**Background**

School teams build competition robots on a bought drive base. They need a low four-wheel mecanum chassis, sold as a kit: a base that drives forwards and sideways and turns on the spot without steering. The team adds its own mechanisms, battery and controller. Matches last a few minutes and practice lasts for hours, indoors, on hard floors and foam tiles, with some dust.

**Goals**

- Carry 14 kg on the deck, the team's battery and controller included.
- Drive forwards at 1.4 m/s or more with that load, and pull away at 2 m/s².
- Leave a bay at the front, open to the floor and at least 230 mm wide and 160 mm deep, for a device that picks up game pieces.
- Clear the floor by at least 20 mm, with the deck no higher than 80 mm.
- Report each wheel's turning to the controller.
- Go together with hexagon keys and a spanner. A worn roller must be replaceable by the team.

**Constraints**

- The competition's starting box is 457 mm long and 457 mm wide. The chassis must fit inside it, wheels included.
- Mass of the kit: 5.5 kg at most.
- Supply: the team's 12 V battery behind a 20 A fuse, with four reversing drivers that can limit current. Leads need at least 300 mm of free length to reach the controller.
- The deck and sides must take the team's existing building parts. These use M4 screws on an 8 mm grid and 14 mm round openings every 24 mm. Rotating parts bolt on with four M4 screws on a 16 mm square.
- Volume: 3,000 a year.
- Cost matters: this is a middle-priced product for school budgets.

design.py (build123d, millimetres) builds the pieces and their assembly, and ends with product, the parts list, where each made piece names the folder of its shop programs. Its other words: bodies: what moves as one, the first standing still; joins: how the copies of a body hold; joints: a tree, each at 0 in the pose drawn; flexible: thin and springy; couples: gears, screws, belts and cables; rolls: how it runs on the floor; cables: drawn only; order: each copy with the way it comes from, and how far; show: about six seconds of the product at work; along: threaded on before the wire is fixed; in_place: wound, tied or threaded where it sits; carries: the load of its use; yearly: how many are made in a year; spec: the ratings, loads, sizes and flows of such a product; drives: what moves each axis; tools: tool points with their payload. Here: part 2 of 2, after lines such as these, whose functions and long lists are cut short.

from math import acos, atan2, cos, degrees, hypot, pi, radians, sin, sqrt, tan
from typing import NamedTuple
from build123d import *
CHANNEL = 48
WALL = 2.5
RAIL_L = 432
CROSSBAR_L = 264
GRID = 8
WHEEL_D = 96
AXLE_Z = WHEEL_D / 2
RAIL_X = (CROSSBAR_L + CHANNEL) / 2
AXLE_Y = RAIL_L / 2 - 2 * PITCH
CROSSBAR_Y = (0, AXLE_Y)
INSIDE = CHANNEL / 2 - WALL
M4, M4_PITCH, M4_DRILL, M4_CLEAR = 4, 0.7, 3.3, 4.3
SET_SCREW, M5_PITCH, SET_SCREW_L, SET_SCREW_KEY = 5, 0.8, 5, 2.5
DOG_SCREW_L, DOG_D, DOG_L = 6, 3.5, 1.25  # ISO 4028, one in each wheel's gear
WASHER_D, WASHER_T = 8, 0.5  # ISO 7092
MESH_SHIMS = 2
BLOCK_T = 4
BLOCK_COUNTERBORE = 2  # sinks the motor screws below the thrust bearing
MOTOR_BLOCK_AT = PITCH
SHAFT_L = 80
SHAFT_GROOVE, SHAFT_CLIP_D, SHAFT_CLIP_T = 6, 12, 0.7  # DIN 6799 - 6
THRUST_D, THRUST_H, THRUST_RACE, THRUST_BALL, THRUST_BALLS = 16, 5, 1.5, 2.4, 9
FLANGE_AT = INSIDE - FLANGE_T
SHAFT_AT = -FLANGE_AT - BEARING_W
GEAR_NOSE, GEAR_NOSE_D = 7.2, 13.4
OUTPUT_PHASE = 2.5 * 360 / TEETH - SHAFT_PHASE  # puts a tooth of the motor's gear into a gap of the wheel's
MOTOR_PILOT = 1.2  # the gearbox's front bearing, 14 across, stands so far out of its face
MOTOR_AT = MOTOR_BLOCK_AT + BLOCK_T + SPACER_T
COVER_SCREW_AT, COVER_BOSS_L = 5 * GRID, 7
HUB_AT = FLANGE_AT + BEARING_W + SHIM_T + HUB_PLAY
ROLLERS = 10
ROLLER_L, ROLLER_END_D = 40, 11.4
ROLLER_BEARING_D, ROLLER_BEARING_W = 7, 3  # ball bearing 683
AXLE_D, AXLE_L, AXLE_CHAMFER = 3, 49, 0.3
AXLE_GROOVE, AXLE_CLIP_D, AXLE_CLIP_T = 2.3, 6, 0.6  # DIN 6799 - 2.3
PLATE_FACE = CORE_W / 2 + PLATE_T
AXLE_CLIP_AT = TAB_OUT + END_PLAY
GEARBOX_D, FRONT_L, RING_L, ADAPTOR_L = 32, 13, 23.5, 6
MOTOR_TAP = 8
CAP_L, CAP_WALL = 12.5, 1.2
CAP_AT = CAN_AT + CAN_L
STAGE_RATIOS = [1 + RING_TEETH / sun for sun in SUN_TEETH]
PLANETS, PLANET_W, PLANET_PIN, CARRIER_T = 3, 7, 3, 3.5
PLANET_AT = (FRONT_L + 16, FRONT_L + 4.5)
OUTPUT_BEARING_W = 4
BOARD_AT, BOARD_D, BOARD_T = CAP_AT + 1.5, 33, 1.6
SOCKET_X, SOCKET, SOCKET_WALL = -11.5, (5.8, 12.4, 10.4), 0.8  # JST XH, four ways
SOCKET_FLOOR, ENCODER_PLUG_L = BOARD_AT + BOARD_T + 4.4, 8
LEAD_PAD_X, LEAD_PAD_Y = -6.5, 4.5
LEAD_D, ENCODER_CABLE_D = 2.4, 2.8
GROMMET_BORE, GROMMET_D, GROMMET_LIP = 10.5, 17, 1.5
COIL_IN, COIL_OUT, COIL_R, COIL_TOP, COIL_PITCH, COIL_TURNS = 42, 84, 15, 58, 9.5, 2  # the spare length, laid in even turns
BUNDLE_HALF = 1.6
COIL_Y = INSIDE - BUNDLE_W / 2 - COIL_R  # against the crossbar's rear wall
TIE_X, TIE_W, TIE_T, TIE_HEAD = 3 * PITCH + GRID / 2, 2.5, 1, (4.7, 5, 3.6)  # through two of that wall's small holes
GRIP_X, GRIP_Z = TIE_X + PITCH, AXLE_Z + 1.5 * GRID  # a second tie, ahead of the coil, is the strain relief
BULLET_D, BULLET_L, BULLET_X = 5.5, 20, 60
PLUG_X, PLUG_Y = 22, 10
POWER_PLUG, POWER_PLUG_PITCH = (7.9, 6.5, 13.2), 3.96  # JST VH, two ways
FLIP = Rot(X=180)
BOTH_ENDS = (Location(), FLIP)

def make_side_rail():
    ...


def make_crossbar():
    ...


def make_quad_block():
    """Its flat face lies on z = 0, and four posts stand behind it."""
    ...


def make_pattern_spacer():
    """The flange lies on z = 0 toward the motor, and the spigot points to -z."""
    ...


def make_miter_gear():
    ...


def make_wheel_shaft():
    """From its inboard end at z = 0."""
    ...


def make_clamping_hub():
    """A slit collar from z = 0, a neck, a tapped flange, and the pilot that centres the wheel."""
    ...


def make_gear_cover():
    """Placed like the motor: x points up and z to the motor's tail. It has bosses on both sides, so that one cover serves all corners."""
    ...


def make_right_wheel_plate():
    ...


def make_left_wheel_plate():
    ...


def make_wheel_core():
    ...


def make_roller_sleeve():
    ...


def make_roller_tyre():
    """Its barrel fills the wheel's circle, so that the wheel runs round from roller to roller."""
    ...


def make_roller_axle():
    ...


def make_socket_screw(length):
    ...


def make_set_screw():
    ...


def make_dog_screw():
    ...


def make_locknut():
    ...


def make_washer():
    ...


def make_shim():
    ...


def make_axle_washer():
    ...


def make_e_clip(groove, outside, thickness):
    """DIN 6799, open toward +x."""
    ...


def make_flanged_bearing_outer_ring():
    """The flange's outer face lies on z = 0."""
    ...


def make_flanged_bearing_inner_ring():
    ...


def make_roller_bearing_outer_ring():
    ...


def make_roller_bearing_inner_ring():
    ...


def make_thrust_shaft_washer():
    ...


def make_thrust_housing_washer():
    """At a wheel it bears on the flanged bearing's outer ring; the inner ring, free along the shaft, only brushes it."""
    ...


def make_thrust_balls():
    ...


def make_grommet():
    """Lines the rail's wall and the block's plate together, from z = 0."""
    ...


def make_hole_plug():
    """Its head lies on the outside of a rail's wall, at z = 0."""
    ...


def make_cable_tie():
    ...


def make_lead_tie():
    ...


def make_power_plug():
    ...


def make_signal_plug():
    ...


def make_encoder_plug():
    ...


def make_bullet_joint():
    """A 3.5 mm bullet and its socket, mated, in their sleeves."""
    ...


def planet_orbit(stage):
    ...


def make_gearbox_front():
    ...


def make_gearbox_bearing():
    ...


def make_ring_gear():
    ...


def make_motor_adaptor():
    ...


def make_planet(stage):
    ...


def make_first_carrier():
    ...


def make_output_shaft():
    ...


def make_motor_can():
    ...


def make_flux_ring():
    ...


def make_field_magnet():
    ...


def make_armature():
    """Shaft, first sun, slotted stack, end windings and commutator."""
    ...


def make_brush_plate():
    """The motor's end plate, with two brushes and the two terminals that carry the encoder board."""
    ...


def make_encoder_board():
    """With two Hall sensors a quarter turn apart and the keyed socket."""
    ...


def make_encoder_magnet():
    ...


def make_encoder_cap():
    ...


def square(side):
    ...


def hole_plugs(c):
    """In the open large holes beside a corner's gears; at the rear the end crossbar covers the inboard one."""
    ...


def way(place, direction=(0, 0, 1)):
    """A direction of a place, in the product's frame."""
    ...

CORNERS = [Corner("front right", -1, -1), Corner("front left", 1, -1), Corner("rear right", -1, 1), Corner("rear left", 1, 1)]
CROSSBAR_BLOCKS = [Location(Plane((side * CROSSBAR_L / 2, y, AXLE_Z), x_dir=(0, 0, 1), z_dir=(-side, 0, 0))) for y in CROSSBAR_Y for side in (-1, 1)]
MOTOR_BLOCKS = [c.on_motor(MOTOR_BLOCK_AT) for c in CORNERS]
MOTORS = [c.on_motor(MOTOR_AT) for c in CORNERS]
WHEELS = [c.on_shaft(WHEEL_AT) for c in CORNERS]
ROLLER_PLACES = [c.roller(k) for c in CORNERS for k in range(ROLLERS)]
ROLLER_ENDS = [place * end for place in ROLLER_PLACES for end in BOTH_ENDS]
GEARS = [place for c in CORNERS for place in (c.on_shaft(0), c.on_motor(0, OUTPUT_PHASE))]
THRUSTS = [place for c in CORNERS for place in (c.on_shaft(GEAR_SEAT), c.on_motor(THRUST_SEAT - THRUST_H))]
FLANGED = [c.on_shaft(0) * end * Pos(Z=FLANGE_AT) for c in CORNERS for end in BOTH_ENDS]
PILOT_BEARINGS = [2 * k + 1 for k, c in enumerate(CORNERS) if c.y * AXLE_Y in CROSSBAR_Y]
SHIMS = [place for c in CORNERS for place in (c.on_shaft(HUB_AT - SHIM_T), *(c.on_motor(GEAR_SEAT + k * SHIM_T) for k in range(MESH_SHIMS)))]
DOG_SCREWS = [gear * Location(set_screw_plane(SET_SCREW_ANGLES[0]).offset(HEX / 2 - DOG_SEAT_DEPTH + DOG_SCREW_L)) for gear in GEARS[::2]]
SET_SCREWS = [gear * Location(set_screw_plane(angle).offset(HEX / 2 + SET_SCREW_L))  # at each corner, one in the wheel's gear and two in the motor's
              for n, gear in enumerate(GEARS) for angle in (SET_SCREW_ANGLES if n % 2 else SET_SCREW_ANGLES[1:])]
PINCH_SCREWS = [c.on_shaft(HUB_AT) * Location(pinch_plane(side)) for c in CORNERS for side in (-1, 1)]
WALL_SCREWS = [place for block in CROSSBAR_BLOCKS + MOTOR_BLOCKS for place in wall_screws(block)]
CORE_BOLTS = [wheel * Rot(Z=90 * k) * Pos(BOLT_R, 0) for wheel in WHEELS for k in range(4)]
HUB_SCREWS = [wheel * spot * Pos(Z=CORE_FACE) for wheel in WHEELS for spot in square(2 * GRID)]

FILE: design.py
COVER_SCREWS = [Location(Plane((c.x * CROSSBAR_L / 2, c.y * (AXLE_Y + COVER_SCREW_AT), AXLE_Z + up * 2 * GRID), x_dir=(0, 0, 1), z_dir=-c.outboard))
                for c in CORNERS for up in (-1, 1)]
HOLE_PLUGS = [place for c in CORNERS for place in hole_plugs(c)]


# ======== Leads: each corner's three run as part of one bundle, through the rail's middle hole into a coil in the middle crossbar

LEADS = {"red": (2.7, 42), "black": (0.3, 36), "encoder": (-2.4, 29)}  # height in the bundle, height at the bullets
PLUG_Z = (LEADS["red"][1] + LEADS["black"][1]) / 2


def bundle_way():
    """The middle of the bundle on the +x side: points and headings."""
    wall, rear, front = CROSSBAR_L / 2, COIL_Y + COIL_R, COIL_Y - COIL_R
    points = [((wall + WALL + GROMMET_LIP, 0, AXLE_Z), (-1, 0, 0)), ((wall - BLOCK_T - GROMMET_LIP, 0, AXLE_Z), (-1, 0, 0)),
              ((GRIP_X + TIE_W / 2, rear, GRIP_Z), (-1, 0, 0))]
    for turn in range(COIL_TURNS):
        high, low = COIL_TOP - turn * COIL_PITCH, COIL_TOP - (turn + 1) * COIL_PITCH
        points += [((COIL_OUT, rear, high), (-1, 0, 0)), ((COIL_IN, rear, high), (-1, 0, 0)), ((COIL_IN - COIL_R, COIL_Y, high), (0, -1, 0)),
                   ((COIL_IN, front, high), (1, 0, 0)), ((COIL_OUT, front, low), (1, 0, 0)), ((COIL_OUT + COIL_R, COIL_Y, low), (0, 1, 0))]
    return points + [((x, rear, low), (-1, 0, 0)) for x in (COIL_OUT, TIE_X)]


def lead_end(c, lead, x, spread=4):
    return Vector(c.x * x, PLUG_Y + c.y * spread, LEADS[lead][1])


def facing_in(c, point):
    return Location(Plane(point, x_dir=(0, 0, 1), z_dir=-c.outboard))


def power_plug_at(c):
    return Vector(c.x * PLUG_X, PLUG_Y + c.y * 4, PLUG_Z)


def cable(d, colour, points):
    return {"d": d, "finish": f"{colour} plastic", "through": [["frame", Vector(point), Vector(heading)] for point, heading in points]}


def corner_cables(c):
    motor, inboard = Plane(c.on_motor(MOTOR_AT)), -c.outboard

    def in_bundle(lead):
        points = []
        for point, heading in bundle_way():
            spot = Vector(point) + Vector(heading[1], -heading[0]).normalized() * (c.y * BUNDLE_HALF) + Vector(0, 0, LEADS[lead][0])
            points.append(((c.x * spot.X, spot.Y, spot.Z), (c.x * heading[0], *heading[1:])))
        return points

    cables = []
    for lead, side in (("red", 1), ("black", -1)):
        tail = [(motor.from_local_coords((LEAD_PAD_X, side * c.hand * LEAD_PAD_Y, z)), c.tailward) for z in (BOARD_AT + BOARD_T, CAP_AT + CAP_L + 1)]
        cables.append(cable(LEAD_D, lead, [*tail, *in_bundle(lead), (lead_end(c, lead, BULLET_X), inboard)]))
        cables.append(cable(LEAD_D, lead, [(lead_end(c, lead, BULLET_X - BULLET_L), inboard), (power_plug_at(c) + Vector(0, 0, side * POWER_PLUG_PITCH / 2), inboard)]))
    start = motor.from_local_coords((SOCKET_X, 0, SOCKET_FLOOR + ENCODER_PLUG_L))
    return cables + [cable(ENCODER_CABLE_D, "black", [(start, c.tailward), *in_bundle("encoder"), (lead_end(c, "encoder", BULLET_X - 8), inboard),
                                                     (lead_end(c, "encoder", PLUG_X, 5.5), inboard)])]


# ======== What moves as one, and the order of assembly

def copies(name, k, each=1):
    """The copies of a piece that belong to the k-th corner, block or roller, which has so many of them."""
    return [f"{name}-{k * each + n + 1}" for n in range(each)]


def one(name, k):
    return f"{name}-{k + 1}"


def plates(k):
    """Outer and inner plate of a corner's wheel."""
    return copies("Right wheel plate" if CORNERS[k].hand > 0 else "Left wheel plate", k // 2, 2)


def rollers_of(k):
    return range(k * ROLLERS, (k + 1) * ROLLERS)


def thrust(n):
    return [one(name, n) for name in ("Thrust shaft washer", "Thrust balls", "Thrust housing washer")]


def gearmotor(k):
    counts = {"Gearbox bearing": 2, "Field magnet": 2, "First planet": PLANETS, "Second planet": PLANETS}
    return [copy for name in GEARMOTOR_PARTS for copy in copies(name, k, counts.get(name, 1))]


def corner_bodies(k):
    name, shims, set_screws = CORNERS[k].name, copies("Shim", k, MESH_SHIMS + 1), copies("Set screw", k, 3)
    on_axles = [copy for piece, each in (("Roller axle", 1), ("Axle clip", 2), ("Axle washer", 2), ("Roller bearing inner ring", 2))
                for copy in copies(piece, k, each * ROLLERS)]
    return {
        f"{name} wheel": [one("Wheel shaft", k), one("Shaft clip", k), one("Miter gear", 2 * k), one("Dog screw", k), set_screws[0], *thrust(2 * k)[:2],
                          *copies("Flanged bearing inner ring", k, 2), shims[0], one("Clamping hub", k), *copies("Pinch screw", k, 2), one("Wheel core", k),
                          *plates(k), *(copy for piece in ("Core bolt", "Locknut", "Hub screw", "Washer") for copy in copies(piece, k, 4)), *on_axles],
        f"{name} output": [one("Output shaft", k), *copies("Second planet", k, PLANETS), one("Miter gear", 2 * k + 1), *set_screws[1:],
                           *thrust(2 * k + 1)[:2], *shims[1:]],
        f"{name} carrier": [one("First carrier", k), *copies("First planet", k, PLANETS)],
        f"{name} rotor": [one("Armature", k), one("Encoder magnet", k)],
        **{roller_name(r): [one("Roller tyre", r), one("Roller sleeve", r), *copies("Roller bearing outer ring", r, 2)] for r in rollers_of(k)},
    }


def roller_name(r):
    return f"{CORNERS[r // ROLLERS].name} roller {r % ROLLERS + 1}"


def hinge(name, on, at, axis):
    return {"name": name, "type": "hinge", "on": on, "moves": name, "at": at, "axis": axis}


def corner_joints(k):
    """A wheel that turns forward about +x drives the chassis toward its open bay."""
    c = CORNERS[k]
    return [hinge(f"{c.name} wheel", "frame", c.apex, (1, 0, 0)),
            *(hinge(f"{c.name} {part}", "frame", c.apex, c.tailward) for part in ("output", "carrier", "rotor")),
            *(hinge(roller_name(r), f"{c.name} wheel", ROLLER_PLACES[r].position, way(ROLLER_PLACES[r])) for r in rollers_of(k))]


def corner_couples(k):
    c = CORNERS[k]
    return [{"follows": f"{c.name} output", "drive": f"{c.name} wheel", "ratio": -c.x, "between": copies("Miter gear", k, 2)[::-1]},
            {"follows": f"{c.name} carrier", "drive": f"{c.name} output", "ratio": STAGE_RATIOS[1], "between": [one("First carrier", k), one("Output shaft", k)], "unit": True},
            {"follows": f"{c.name} rotor", "drive": f"{c.name} carrier", "ratio": STAGE_RATIOS[0], "between": [one("Armature", k), one("First carrier", k)], "unit": True}]


def put(names, coming_from=None, travel=30):
    step = {"put": [names] if isinstance(names, str) else names}
    return step if coming_from is None else {**step, "from": Vector(coming_from), "travel": travel}


def put_wall_screws(block):
    return [put(copies("Wall screw", 2 * block + side, 2), way(WALL_SCREWS[4 * block + 2 * side]), 12) for side in (0, 1)]


def put_set_screw(n):
    return put(one("Set screw", n), way(SET_SCREWS[n]), 5)


def put_flanged(n):
    return put([one("Flanged bearing outer ring", n), one("Flanged bearing inner ring", n)], -way(FLANGED[n]), 8)


def motor_steps(k):
    c, block = CORNERS[k], len(CROSSBAR_BLOCKS) + k
    ahead = -c.tailward
    bench = [put(gearmotor(k)), put(one("Pattern spacer", k), ahead), put(one("Quad block", block), ahead, 40), put(copies("Motor screw", k, 4), ahead, 12)]
    return [{"group": f"{c.name} drive", "steps": bench}, put(f"@{c.name} drive", (0, 0, -1), 60), *put_wall_screws(block)]


def frame_steps():
    """Rails and crossbars get their blocks while they lie apart, so that a straight driver reaches every wall screw.
    The rail screws are driven through the outer wall's holes before the gears go in; the rear inboard bearings centre the end crossbar."""
    def crossbar(k):
        return [put(one("Crossbar", k)), *(step for block in (2 * k, 2 * k + 1) for step in
                                           (put(one("Quad block", block), -way(CROSSBAR_BLOCKS[block]), 15), *put_wall_screws(block)))]

    def rail(name, n):
        return {"group": name, "steps": [put(one("Side rail", n)), *motor_steps(n), *motor_steps(n + 2), put_flanged(PILOT_BEARINGS[n])]}

    def rail_screws(block):
        return put(copies("Rail screw", block, 4), -way(CROSSBAR_BLOCKS[block]), 10)

    return [*crossbar(0), rail("right rail", 0), put("@right rail", (-1, 0, 0)), rail_screws(0),
            {"group": "end crossbar", "steps": crossbar(1)}, put("@end crossbar", (1, 0, 0)), rail_screws(2),
            rail("left rail", 1), put("@left rail", (1, 0, 0)), rail_screws(1), rail_screws(3),
            put("Grommet-1", (-1, 0, 0), 10), put("Grommet-2", (1, 0, 0), 10)]


def motor_gear_steps(k):
    """Each part is lifted into the rail and threaded on the motor's shaft, which is turned so that each set screw faces the open underside."""
    path = [-CORNERS[k].tailward * (MOTOR_BLOCK_AT - GEAR_NOSE), (0, 0, -50)]
    parts = [*thrust(2 * k + 1)[::-1], *copies("Shim", k, MESH_SHIMS + 1)[:0:-1], one("Miter gear", 2 * k + 1)]
    return [*({"put": [part], "path": path} for part in parts), put_set_screw(3 * k + 1), put_set_screw(3 * k + 2)]


def shaft_steps(k):
    """The thrust bearing is greased into its gear's cup on the bench, and goes into mesh with it as one.
    The hub comes with its pinch screws started; turning the shaft brings them and the gear's screws in line with a straight driver from below."""
    c, out = CORNERS[k], CORNERS[k].outboard
    bearings = [put_flanged(n) for n in (2 * k, 2 * k + 1) if n not in PILOT_BEARINGS]
    bench = [put(one("Miter gear", 2 * k)), *(put(part, out, 8) for part in thrust(2 * k))]
    hub = [put(one("Clamping hub", k)), *(put(one("Pinch screw", n), way(PINCH_SCREWS[n])) for n in (2 * k, 2 * k + 1))]
    return [*bearings, {"group": f"{c.name} gear", "steps": bench}, {"put": [f"@{c.name} gear"], "path": [c.tailward * -4.5, (0, 0, -50)]},
            put(one("Wheel shaft", k), out, SHAFT_L), put(one("Shaft clip", k), (0, 0, -1)),
            put(one("Dog screw", k), way(DOG_SCREWS[k]), DOG_SCREW_L), put_set_screw(3 * k),
            put(one("Shim", k * (MESH_SHIMS + 1)), out), {"group": f"{c.name} hub", "steps": hub}, put(f"@{c.name} hub", out)]


def cover_steps(k):
    return [put(one("Gear cover", k), (0, 0, -1), 50), put(copies("Cover screw", k, 2), -CORNERS[k].outboard, 10)]


def roller_steps(r):
    """A slave pin holds both washers on the roller until the axle, which has one clip on it for a head, pushes the pin out."""
    along, radial, ends = way(ROLLER_PLACES[r]), way(ROLLER_PLACES[r], (1, 0, 0)), (2 * r, 2 * r + 1)
    roller, axle = roller_name(r), f"{roller_name(r)} axle"
    bench = [put(one("Roller sleeve", r)), put(one("Roller tyre", r), along, ROLLER_L),  # the tyre is moulded round its sleeve, not pushed on
             *(put([one("Roller bearing outer ring", n), one("Roller bearing inner ring", n)], way(ROLLER_ENDS[n]), 6) for n in ends),
             *(put(one("Axle washer", n), way(ROLLER_ENDS[n]), 3) for n in ends)]
    return [{"group": roller, "steps": bench}, put(f"@{roller}", radial, 25),
            {"group": axle, "steps": [put(one("Roller axle", r)), put(one("Axle clip", ends[0]), radial, 8)]}, put(f"@{axle}", along, AXLE_L),
            put(one("Axle clip", ends[1]), radial, 8)]


def wheel_steps(k):
    c, (outer, inner) = CORNERS[k], plates(k)
    out = c.outboard
    bench = [put(one("Wheel core", k)), put(outer, out), put(inner, -out), put(copies("Core bolt", k, 4), out, 20), put(copies("Locknut", k, 4), -out, 8),
             *(step for r in rollers_of(k) for step in roller_steps(r))]
    return [{"group": f"{c.name} wheel", "steps": bench}, put(f"@{c.name} wheel", out, 40),
            put(copies("Washer", k, 4), out, 20), put(copies("Hub screw", k, 4), out, 25)]


def plug_steps(k):
    c = CORNERS[k]
    return [put(one("Encoder plug", k), c.tailward, 8), put([*copies("Bullet joint", k, 2), one("Power plug", k), one("Signal plug", k)], (0, 0, -1))]


GEARMOTOR = "planetary gear motor 12 V, 19.2:1 gearbox, 312 rpm, 2.38 N m and 9.2 A at stall, 8 mm REX shaft, with encoder"
GEARMOTOR_PARTS = {  # material, finish, grams; the shares of its 440 g are estimates
    "Gearbox front": ("aluminium", "aluminium", 21), "Gearbox bearing": ("bearing steel 100Cr6", "steel", 2), "Ring gear": ("steel", "blackened steel", 70),
    "Motor adaptor": ("aluminium", "aluminium", 14), "Output shaft": ("steel", "steel", 24), "Second planet": ("steel", "steel", 2.8),
    "First carrier": ("steel", "steel", 12), "First planet": ("steel", "steel", 1.8), "Motor can": ("steel", "zinc steel", 68),
    "Flux ring": ("steel", "#f2b705 paint", 24),
    "Field magnet": ("ferrite", "dark grey plastic", 32), "Armature": ("steel and copper", "copper", 104),
    "Brush plate": ("steel and nylon", "zinc steel", 10), "Encoder board": ("FR4", "green plastic", 4), "Encoder magnet": ("ferrite", "dark grey plastic", 1.3),
    "Encoder cap": ("ABS", "black plastic", 3),
}
GEARMOTOR_THREADS = {"Gearbox front": [{"male": False, "d": M4, "pitch": M4_PITCH, "from": spot.position, "to": spot.position + Vector(0, 0, MOTOR_TAP)}
                                       for spot in square(2 * GRID)]}
SCREW_11 = {"bought": "socket head cap screw M4 x 11", "material": "bolt steel 23MnB4", "finish": "zinc steel", "grams": 2.1,
            "threads": [{"male": True, "d": M4, "pitch": M4_PITCH, "from": [0, 0, 0], "to": [0, 0, -11]}]}
FLANGED_BEARING = {"bought": "flanged ball bearing 8 x 14 x 5, 8 mm REX bore", "material": "bearing steel 100Cr6", "finish": "steel"}
THRUST_BEARING = {"bought": "thrust ball bearing F8-16M, 8 x 16 x 5", "material": "bearing steel 100Cr6", "finish": "steel"}
TIES = [*copies("Lead tie", 0, 2), *copies("Cable tie", 0, 2)]
ALL_ROLLERS = range(len(ROLLER_PLACES))
ALL_CORNERS = range(len(CORNERS))

if __name__ == "__main__":
    rail, crossbar, block, spacer = make_side_rail(), make_crossbar(), make_quad_block(), make_pattern_spacer()
    gear, shaft, hub, core = make_miter_gear(), make_wheel_shaft(), make_clamping_hub(), make_wheel_core()
    right_plate, left_plate = make_right_wheel_plate(), make_left_wheel_plate()
    tyre, sleeve, axle = make_roller_tyre(), make_roller_sleeve(), make_roller_axle()
    screw = {length: make_socket_screw(length) for length in (8, 11, 16, 18)}
    set_screw, dog_screw = make_set_screw(), make_dog_screw()
    locknut, washer, shim, axle_washer = make_locknut(), make_washer(), make_shim(), make_axle_washer()
    shaft_clip, axle_clip = make_e_clip(SHAFT_GROOVE, SHAFT_CLIP_D, SHAFT_CLIP_T), make_e_clip(AXLE_GROOVE, AXLE_CLIP_D, AXLE_CLIP_T)
    flanged_outer, flanged_inner = make_flanged_bearing_outer_ring(), make_flanged_bearing_inner_ring()
    roller_outer, roller_inner = make_roller_bearing_outer_ring(), make_roller_bearing_inner_ring()
    shaft_washer, balls, housing_washer = make_thrust_shaft_washer(), make_thrust_balls(), make_thrust_housing_washer()
    front, output_bearing, ring_gear, adaptor = make_gearbox_front(), make_gearbox_bearing(), make_ring_gear(), make_motor_adaptor()
    output, first_carrier, planets = make_output_shaft(), make_first_carrier(), [make_planet(0), make_planet(1)]
    can, flux_ring, magnet, armature, brush_plate = make_motor_can(), make_flux_ring(), make_field_magnet(), make_armature(), make_brush_plate()
    board, encoder_magnet, cap = make_encoder_board(), make_encoder_magnet(), make_encoder_cap()
    grommet, bullet, encoder_plug, power_plug, signal_plug = make_grommet(), make_bullet_joint(), make_encoder_plug(), make_power_plug(), make_signal_plug()
    tie, lead_tie = make_cable_tie(), make_lead_tie()
    cover, hole_plug = make_gear_cover(), make_hole_plug()
    assembly = Compound(children=[
        *[Pos(side * RAIL_X, 0, AXLE_Z) * Rot(Z=90) * rail for side in (-1, 1)],  # Side rail
        *[Pos(0, y, AXLE_Z) * crossbar for y in CROSSBAR_Y],  # Crossbar
        *[place * block for place in CROSSBAR_BLOCKS + MOTOR_BLOCKS],  # Quad block
        *[place * screw[11] for place in WALL_SCREWS],  # Wall screw
        *[place * spot * Pos(Z=-WALL) * FLIP * screw[8] for place in CROSSBAR_BLOCKS for spot in square(4 * GRID)],  # Rail screw
        *[place * Pos(Z=-WALL) * grommet for place in CROSSBAR_BLOCKS[:2]],  # Grommet
        *[c.on_motor(0) * cover for c in CORNERS],  # Gear cover
        *[place * screw[8] for place in COVER_SCREWS],  # Cover screw
        *[place * hole_plug for place in HOLE_PLUGS],  # Hole plug
        *[place * Pos(Z=BLOCK_T) * spacer for place in MOTOR_BLOCKS],  # Pattern spacer
        *[place * spot * Pos(Z=BLOCK_COUNTERBORE) * FLIP * screw[11] for place in MOTOR_BLOCKS for spot in square(2 * GRID)],  # Motor screw
        *[place * front for place in MOTORS],  # Gearbox front
        *[place * Pos(Z=z) * output_bearing for place in MOTORS for z in (-MOTOR_PILOT, FRONT_L - OUTPUT_BEARING_W)],  # Gearbox bearing
        *[place * ring_gear for place in MOTORS],  # Ring gear
        *[place * adaptor for place in MOTORS],  # Motor adaptor
        *[place * Rot(Z=OUTPUT_PHASE) * output for place in MOTORS],  # Output shaft
        *[place * Rot(Z=OUTPUT_PHASE + 360 * n / PLANETS) * Pos(planet_orbit(1), 0, PLANET_AT[1]) * planets[1] for place in MOTORS for n in range(PLANETS)],  # Second planet
        *[place * first_carrier for place in MOTORS],  # First carrier
        *[place * Rot(Z=360 * n / PLANETS) * Pos(planet_orbit(0), 0, PLANET_AT[0]) * planets[0] for place in MOTORS for n in range(PLANETS)],  # First planet
        *[place * can for place in MOTORS],  # Motor can
        *[place * flux_ring for place in MOTORS],  # Flux ring
        *[place * Rot(Z=turn) * magnet for place in MOTORS for turn in (22.5, 202.5)],  # Field magnet
        *[place * armature for place in MOTORS],  # Armature
        *[place * brush_plate for place in MOTORS],  # Brush plate
        *[place * board for place in MOTORS],  # Encoder board
        *[place * encoder_magnet for place in MOTORS],  # Encoder magnet
        *[place * cap for place in MOTORS],  # Encoder cap
        *[place * Pos(SOCKET_X, 0, SOCKET_FLOOR) * encoder_plug for place in MOTORS],  # Encoder plug
        *[facing_in(c, lead_end(c, lead, BULLET_X)) * bullet for c in CORNERS for lead in ("red", "black")],  # Bullet joint
        *[facing_in(c, power_plug_at(c)) * power_plug for c in CORNERS],  # Power plug
        *[facing_in(c, lead_end(c, "encoder", PLUG_X, 5.5)) * signal_plug for c in CORNERS],  # Signal plug
        *[Pos(side * TIE_X, INSIDE, AXLE_Z) * tie for side in (-1, 1)],  # Cable tie
        *[Pos(side * GRIP_X, INSIDE, GRIP_Z) * lead_tie for side in (-1, 1)],  # Lead tie
        *[place * gear for place in GEARS],  # Miter gear
        *[place * set_screw for place in SET_SCREWS],  # Set screw
        *[place * dog_screw for place in DOG_SCREWS],  # Dog screw
        *[place * shaft_washer for place in THRUSTS],  # Thrust shaft washer
        *[place * Pos(Z=THRUST_H / 2) * balls for place in THRUSTS],  # Thrust balls
        *[place * Pos(Z=THRUST_H) * FLIP * housing_washer for place in THRUSTS],  # Thrust housing washer
        *[place * shim for place in SHIMS],  # Shim
        *[place * flanged_outer for place in FLANGED],  # Flanged bearing outer ring
        *[place * flanged_inner for place in FLANGED],  # Flanged bearing inner ring
        *[c.on_shaft(SHAFT_AT) * shaft for c in CORNERS],  # Wheel shaft
        *[c.on_shaft(-FLANGE_AT, 0) * shaft_clip for c in CORNERS],  # Shaft clip
        *[c.on_shaft(HUB_AT) * hub for c in CORNERS],  # Clamping hub
        *[place * screw[16] for place in PINCH_SCREWS],  # Pinch screw
        *[place * core for place in WHEELS],  # Wheel core
        *[c.rim * end * right_plate for c in CORNERS if c.hand > 0 for end in BOTH_ENDS],  # Right wheel plate
        *[c.rim * end * left_plate for c in CORNERS if c.hand < 0 for end in BOTH_ENDS],  # Left wheel plate
        *[place * Pos(Z=PLATE_FACE) * screw[18] for place in CORE_BOLTS],  # Core bolt
        *[place * FLIP * Pos(Z=PLATE_FACE) * locknut for place in CORE_BOLTS],  # Locknut
        *[place * washer for place in HUB_SCREWS],  # Washer
        *[place * Pos(Z=WASHER_T) * screw[16] for place in HUB_SCREWS],  # Hub screw
        *[place * tyre for place in ROLLER_PLACES],  # Roller tyre
        *[place * sleeve for place in ROLLER_PLACES],  # Roller sleeve
        *[place * axle for place in ROLLER_PLACES],  # Roller axle
        *[place * Pos(Z=ROLLER_L / 2 - ROLLER_BEARING_W) * roller_outer for place in ROLLER_ENDS],  # Roller bearing outer ring
        *[place * Pos(Z=ROLLER_L / 2 - ROLLER_BEARING_W) * roller_inner for place in ROLLER_ENDS],  # Roller bearing inner ring
        *[place * Pos(Z=ROLLER_L / 2) * axle_washer for place in ROLLER_ENDS],  # Axle washer
        *[place * Pos(Z=AXLE_CLIP_AT) * Rot(Z=180) * axle_clip for place in ROLLER_ENDS],  # Axle clip
    ])

product = {
    "name": "Strafer mecanum chassis",
    "yearly": 3000,
    "pieces": {
        "Side rail": {"folder": "side_rail", "material": "aluminium 6063-T6", "finish": "aluminium"},
        "Crossbar": {"folder": "crossbar", "material": "aluminium 6063-T6", "finish": "aluminium"},
        "Quad block": {"folder": "quad_block", "material": "aluminium 6061-T6", "finish": "aluminium"},
        "Pattern spacer": {"folder": "pattern_spacer", "material": "aluminium 6061-T6", "finish": "aluminium"},
        "Miter gear": {"folder": "miter_gear", "material": "alloy steel 42CrMo4", "finish": "blackened steel"},
        "Wheel shaft": {"folder": "wheel_shaft", "material": "stainless steel 303", "finish": "stainless steel"},
        "Clamping hub": {"folder": "clamping_hub", "material": "aluminium 6061-T6", "finish": "aluminium"},
        "Wheel core": {"folder": "wheel_core", "material": "PA6-GF30", "finish": "black plastic"},
        "Gear cover": {"folder": "gear_cover", "material": "PA6-GF30", "finish": "black plastic"},
        "Right wheel plate": {"folder": "right_wheel_plate", "material": "structural steel S355", "finish": "#f5c400 paint"},
        "Left wheel plate": {"folder": "left_wheel_plate", "material": "structural steel S355", "finish": "#f5c400 paint"},
        "Roller tyre": {"folder": "roller_tyre", "material": "rubber NR", "finish": "#333333 rubber"},
        "Roller sleeve": {"folder": "roller_sleeve", "material": "PA6-GF30", "finish": "black plastic"},
        "Roller axle": {"folder": "roller_axle", "material": "stainless steel 304", "finish": "stainless steel"},
        **{name: {"bought": f"ISO4762 M4x{length}", "finish": "zinc steel"} for name, length in
           (("Rail screw", 8), ("Cover screw", 8), ("Hub screw", 16), ("Pinch screw", 16), ("Core bolt", 18))},
        "Wall screw": SCREW_11,
        "Motor screw": SCREW_11,
        "Set screw": {"bought": f"ISO4026 M{SET_SCREW}x{SET_SCREW_L}"},
        "Dog screw": {"bought": f"socket set screw with dog point M{SET_SCREW} x {DOG_SCREW_L}, ISO 4028", "material": "alloy steel 42CrMo4", "finish": "blackened steel", "grams": 0.6,
                      "threads": [{"male": True, "d": SET_SCREW, "pitch": M5_PITCH, "from": [0, 0, 0], "to": [0, 0, DOG_L - DOG_SCREW_L]}]},
        "Locknut": {"bought": "ISO10511 M4", "finish": "zinc steel"},
        "Washer": {"bought": "washer 4.3 x 8 x 0.5, ISO 7092", "material": "steel", "finish": "zinc steel", "grams": 0.14},
        "Shim": {"bought": "shim ring 8 x 11 x 0.5", "material": "stainless steel", "finish": "stainless steel", "grams": 0.2},
        "Axle washer": {"bought": "shim washer 3 x 5 x 0.5", "material": "steel", "finish": "steel", "grams": 0.05},
        "Shaft clip": {"bought": "DIN6799 6", "flexible": True},
        "Axle clip": {"bought": "DIN6799 2.3", "finish": "stainless steel", "flexible": True},
        "Roller bearing outer ring": {"bought": "BEARING 683"},
        "Roller bearing inner ring": {"bought": "BEARING 683"},
        "Flanged bearing outer ring": {**FLANGED_BEARING, "grams": 2.2},
        "Flanged bearing inner ring": {**FLANGED_BEARING, "grams": 1.2},
        "Thrust shaft washer": {**THRUST_BEARING, "grams": 1.6},
        "Thrust balls": {**THRUST_BEARING, "grams": 0.8},
        "Thrust housing washer": {**THRUST_BEARING, "grams": 1.6},
        **{name: {"bought": GEARMOTOR, "material": material, "finish": finish, "grams": grams, "threads": GEARMOTOR_THREADS.get(name, [])}
           for name, (material, finish, grams) in GEARMOTOR_PARTS.items()},
        "Grommet": {"bought": "grommet for a 14 mm hole, 14 x 10.5, 6.5 mm panel", "material": "TPE", "finish": "black rubber", "grams": 0.8},
        "Hole plug": {"bought": "blanking plug for a 14 mm hole, 2.5 mm panel, 0.8 mm lip", "material": "TPE", "finish": "black rubber", "grams": 0.8},
        "Cable tie": {"bought": "cable tie 2.5 x 160, nylon, 80 N", "material": "PA6", "finish": "black plastic", "grams": 0.45, "flexible": True},
        "Lead tie": {"bought": "cable tie 2.5 x 100, nylon, 80 N", "material": "PA6", "finish": "black plastic", "grams": 0.25, "flexible": True},
        "Encoder plug": {"bought": "JST XH plug, 4 ways", "material": "PA6", "finish": "black plastic", "grams": 0.5},
        "Signal plug": {"bought": "JST PH plug, 4 ways", "material": "PA6", "finish": "white plastic", "grams": 0.3},
        "Power plug": {"bought": "JST VH plug, 2 ways, 10 A", "material": "PA6", "finish": "white plastic", "grams": 1},
        "Bullet joint": {"bought": "bullet connector pair 3.5 mm, 15 A, sleeved", "material": "brass and PVC", "finish": "black plastic", "grams": 1.5},
    },
    "bodies": {"frame": ["Side rail-1"], **{name: body for k in ALL_CORNERS for name, body in corner_bodies(k).items()}},
    "joins": [
        *([one("Roller tyre", r), one("Roller sleeve", r), "overmould"] for r in ALL_ROLLERS),
        *([bearing, one("Roller sleeve", r), "press"] for r in ALL_ROLLERS for bearing in copies("Roller bearing outer ring", r, 2)),
        *([one("Shaft clip", k), one("Wheel shaft", k), "snap"] for k in ALL_CORNERS),
        *([clip, one("Roller axle", r), "snap"] for r in ALL_ROLLERS for clip in copies("Axle clip", r, 2)),
        *([one("Clamping hub", k), one("Wheel shaft", k), "clamp"] for k in ALL_CORNERS),
        *([one("Encoder plug", k), one("Encoder board", k), "press"] for k in ALL_CORNERS),  # held by its contacts and two detents
        *([one("Grommet", k), one("Quad block", k), "snap"] for k in (0, 1)),
        *([one("Hole plug", n), one("Side rail", int(place.position.X > 0)), "snap"] for n, place in enumerate(HOLE_PLUGS)),
        *([tie, "Crossbar-1", "tie"] for tie in TIES),
    ],
    "joints": [joint for k in ALL_CORNERS for joint in corner_joints(k)],
    "couples": [couple for k in ALL_CORNERS for couple in corner_couples(k)],
    # 2.3 N m is the stall torque after the miter gears; 0.6 N m, at 2.5 A, is an estimate of what the motor bears for long
    "drives": [{"joint": f"{CORNERS[k].name} wheel", "by": [one("Motor can", k), one("Armature", k)], "rated": 0.6, "peak": 2.3, "speed": 312 * 6} for k in ALL_CORNERS],
    "rolls": {"along": [0, -1, 0], "wheels": [[f"{CORNERS[k].name} wheel", *copies("Roller tyre", k, ROLLERS)] for k in ALL_CORNERS]},
    "tools": [{"on": "Crossbar-1", "at": [0, 0, AXLE_Z + CHANNEL / 2], "payload_kg": 14}],
    "carries": [{"on": ["Crossbar-1", "Crossbar-2"], "newtons": 140}],

    # The kit has no supply or controller: its cables end at keyed plugs, stowed in the middle crossbar. To reach a controller, the coil's tie is cut,
    #   which frees 400 mm to go up through a spare grommet in any hole of the deck. The lead tie stays on and takes every pull.
    # Motor rail: 12 V, 20 A from the user's NiMH pack, through a 20 A fuse and the main switch, which is the stop, to four reversing drivers.
    #   The fuse guards the pack and its cable; the drivers guard the motors. Each chops its current at 9.2 A, also when it reverses or brakes,
    #   and falls back to 2.5 A after 2 s, in which a jammed armature warms by 5 K. The controller holds the sum of the four to 20 A.
    #   Each motor (0.25 A idle, 9.2 A stalled): driver, JST VH plug (10 A), adaptor, two bullets (15 A), red and black 16 AWG leads.
    # Logic rail: 3.3 to 5 V from the controller, 10 mA a corner.
    #   Each encoder: quadrature input, JST PH plug, four-core cable (supply, ground, A, B), JST XH plug on the encoder board.
    # There are no brakes; a driver brakes by shorting its motor.
    "cables": [lead for c in CORNERS for lead in corner_cables(c)],
    # Set screws, dog screws, pinch screws, hub screws and motor screws go in with medium-strength thread locker
    "order": [*frame_steps(), *(put(one("Hole plug", n), way(place), 8) for n, place in enumerate(HOLE_PLUGS)),
              *(step for stage in (motor_gear_steps, shaft_steps, cover_steps, wheel_steps, plug_steps) for k in ALL_CORNERS for step in stage(k)),
              {"put": TIES, "in_place": "threaded"}],
    "show": [{"move": {"roll": 350}, "seconds": 2}, {"move": {"roll": 0}, "seconds": 2},
             {"move": {**{f"{c.name} wheel": 360 * c.hand for c in CORNERS}, **{roller_name(r): 720 for r in ALL_ROLLERS}}, "seconds": 2}],
    "spec": {"size": [452, RAIL_L, WHEEL_D], "grams": 5047, "volts": 12,
             "mates": [[copy, f"holes {4 * GRID}"] for copy in ("Side rail-1", "Crossbar-1")],
             "loads": [{"joint": "front left wheel", "newton_metres": 2.3}]},
}
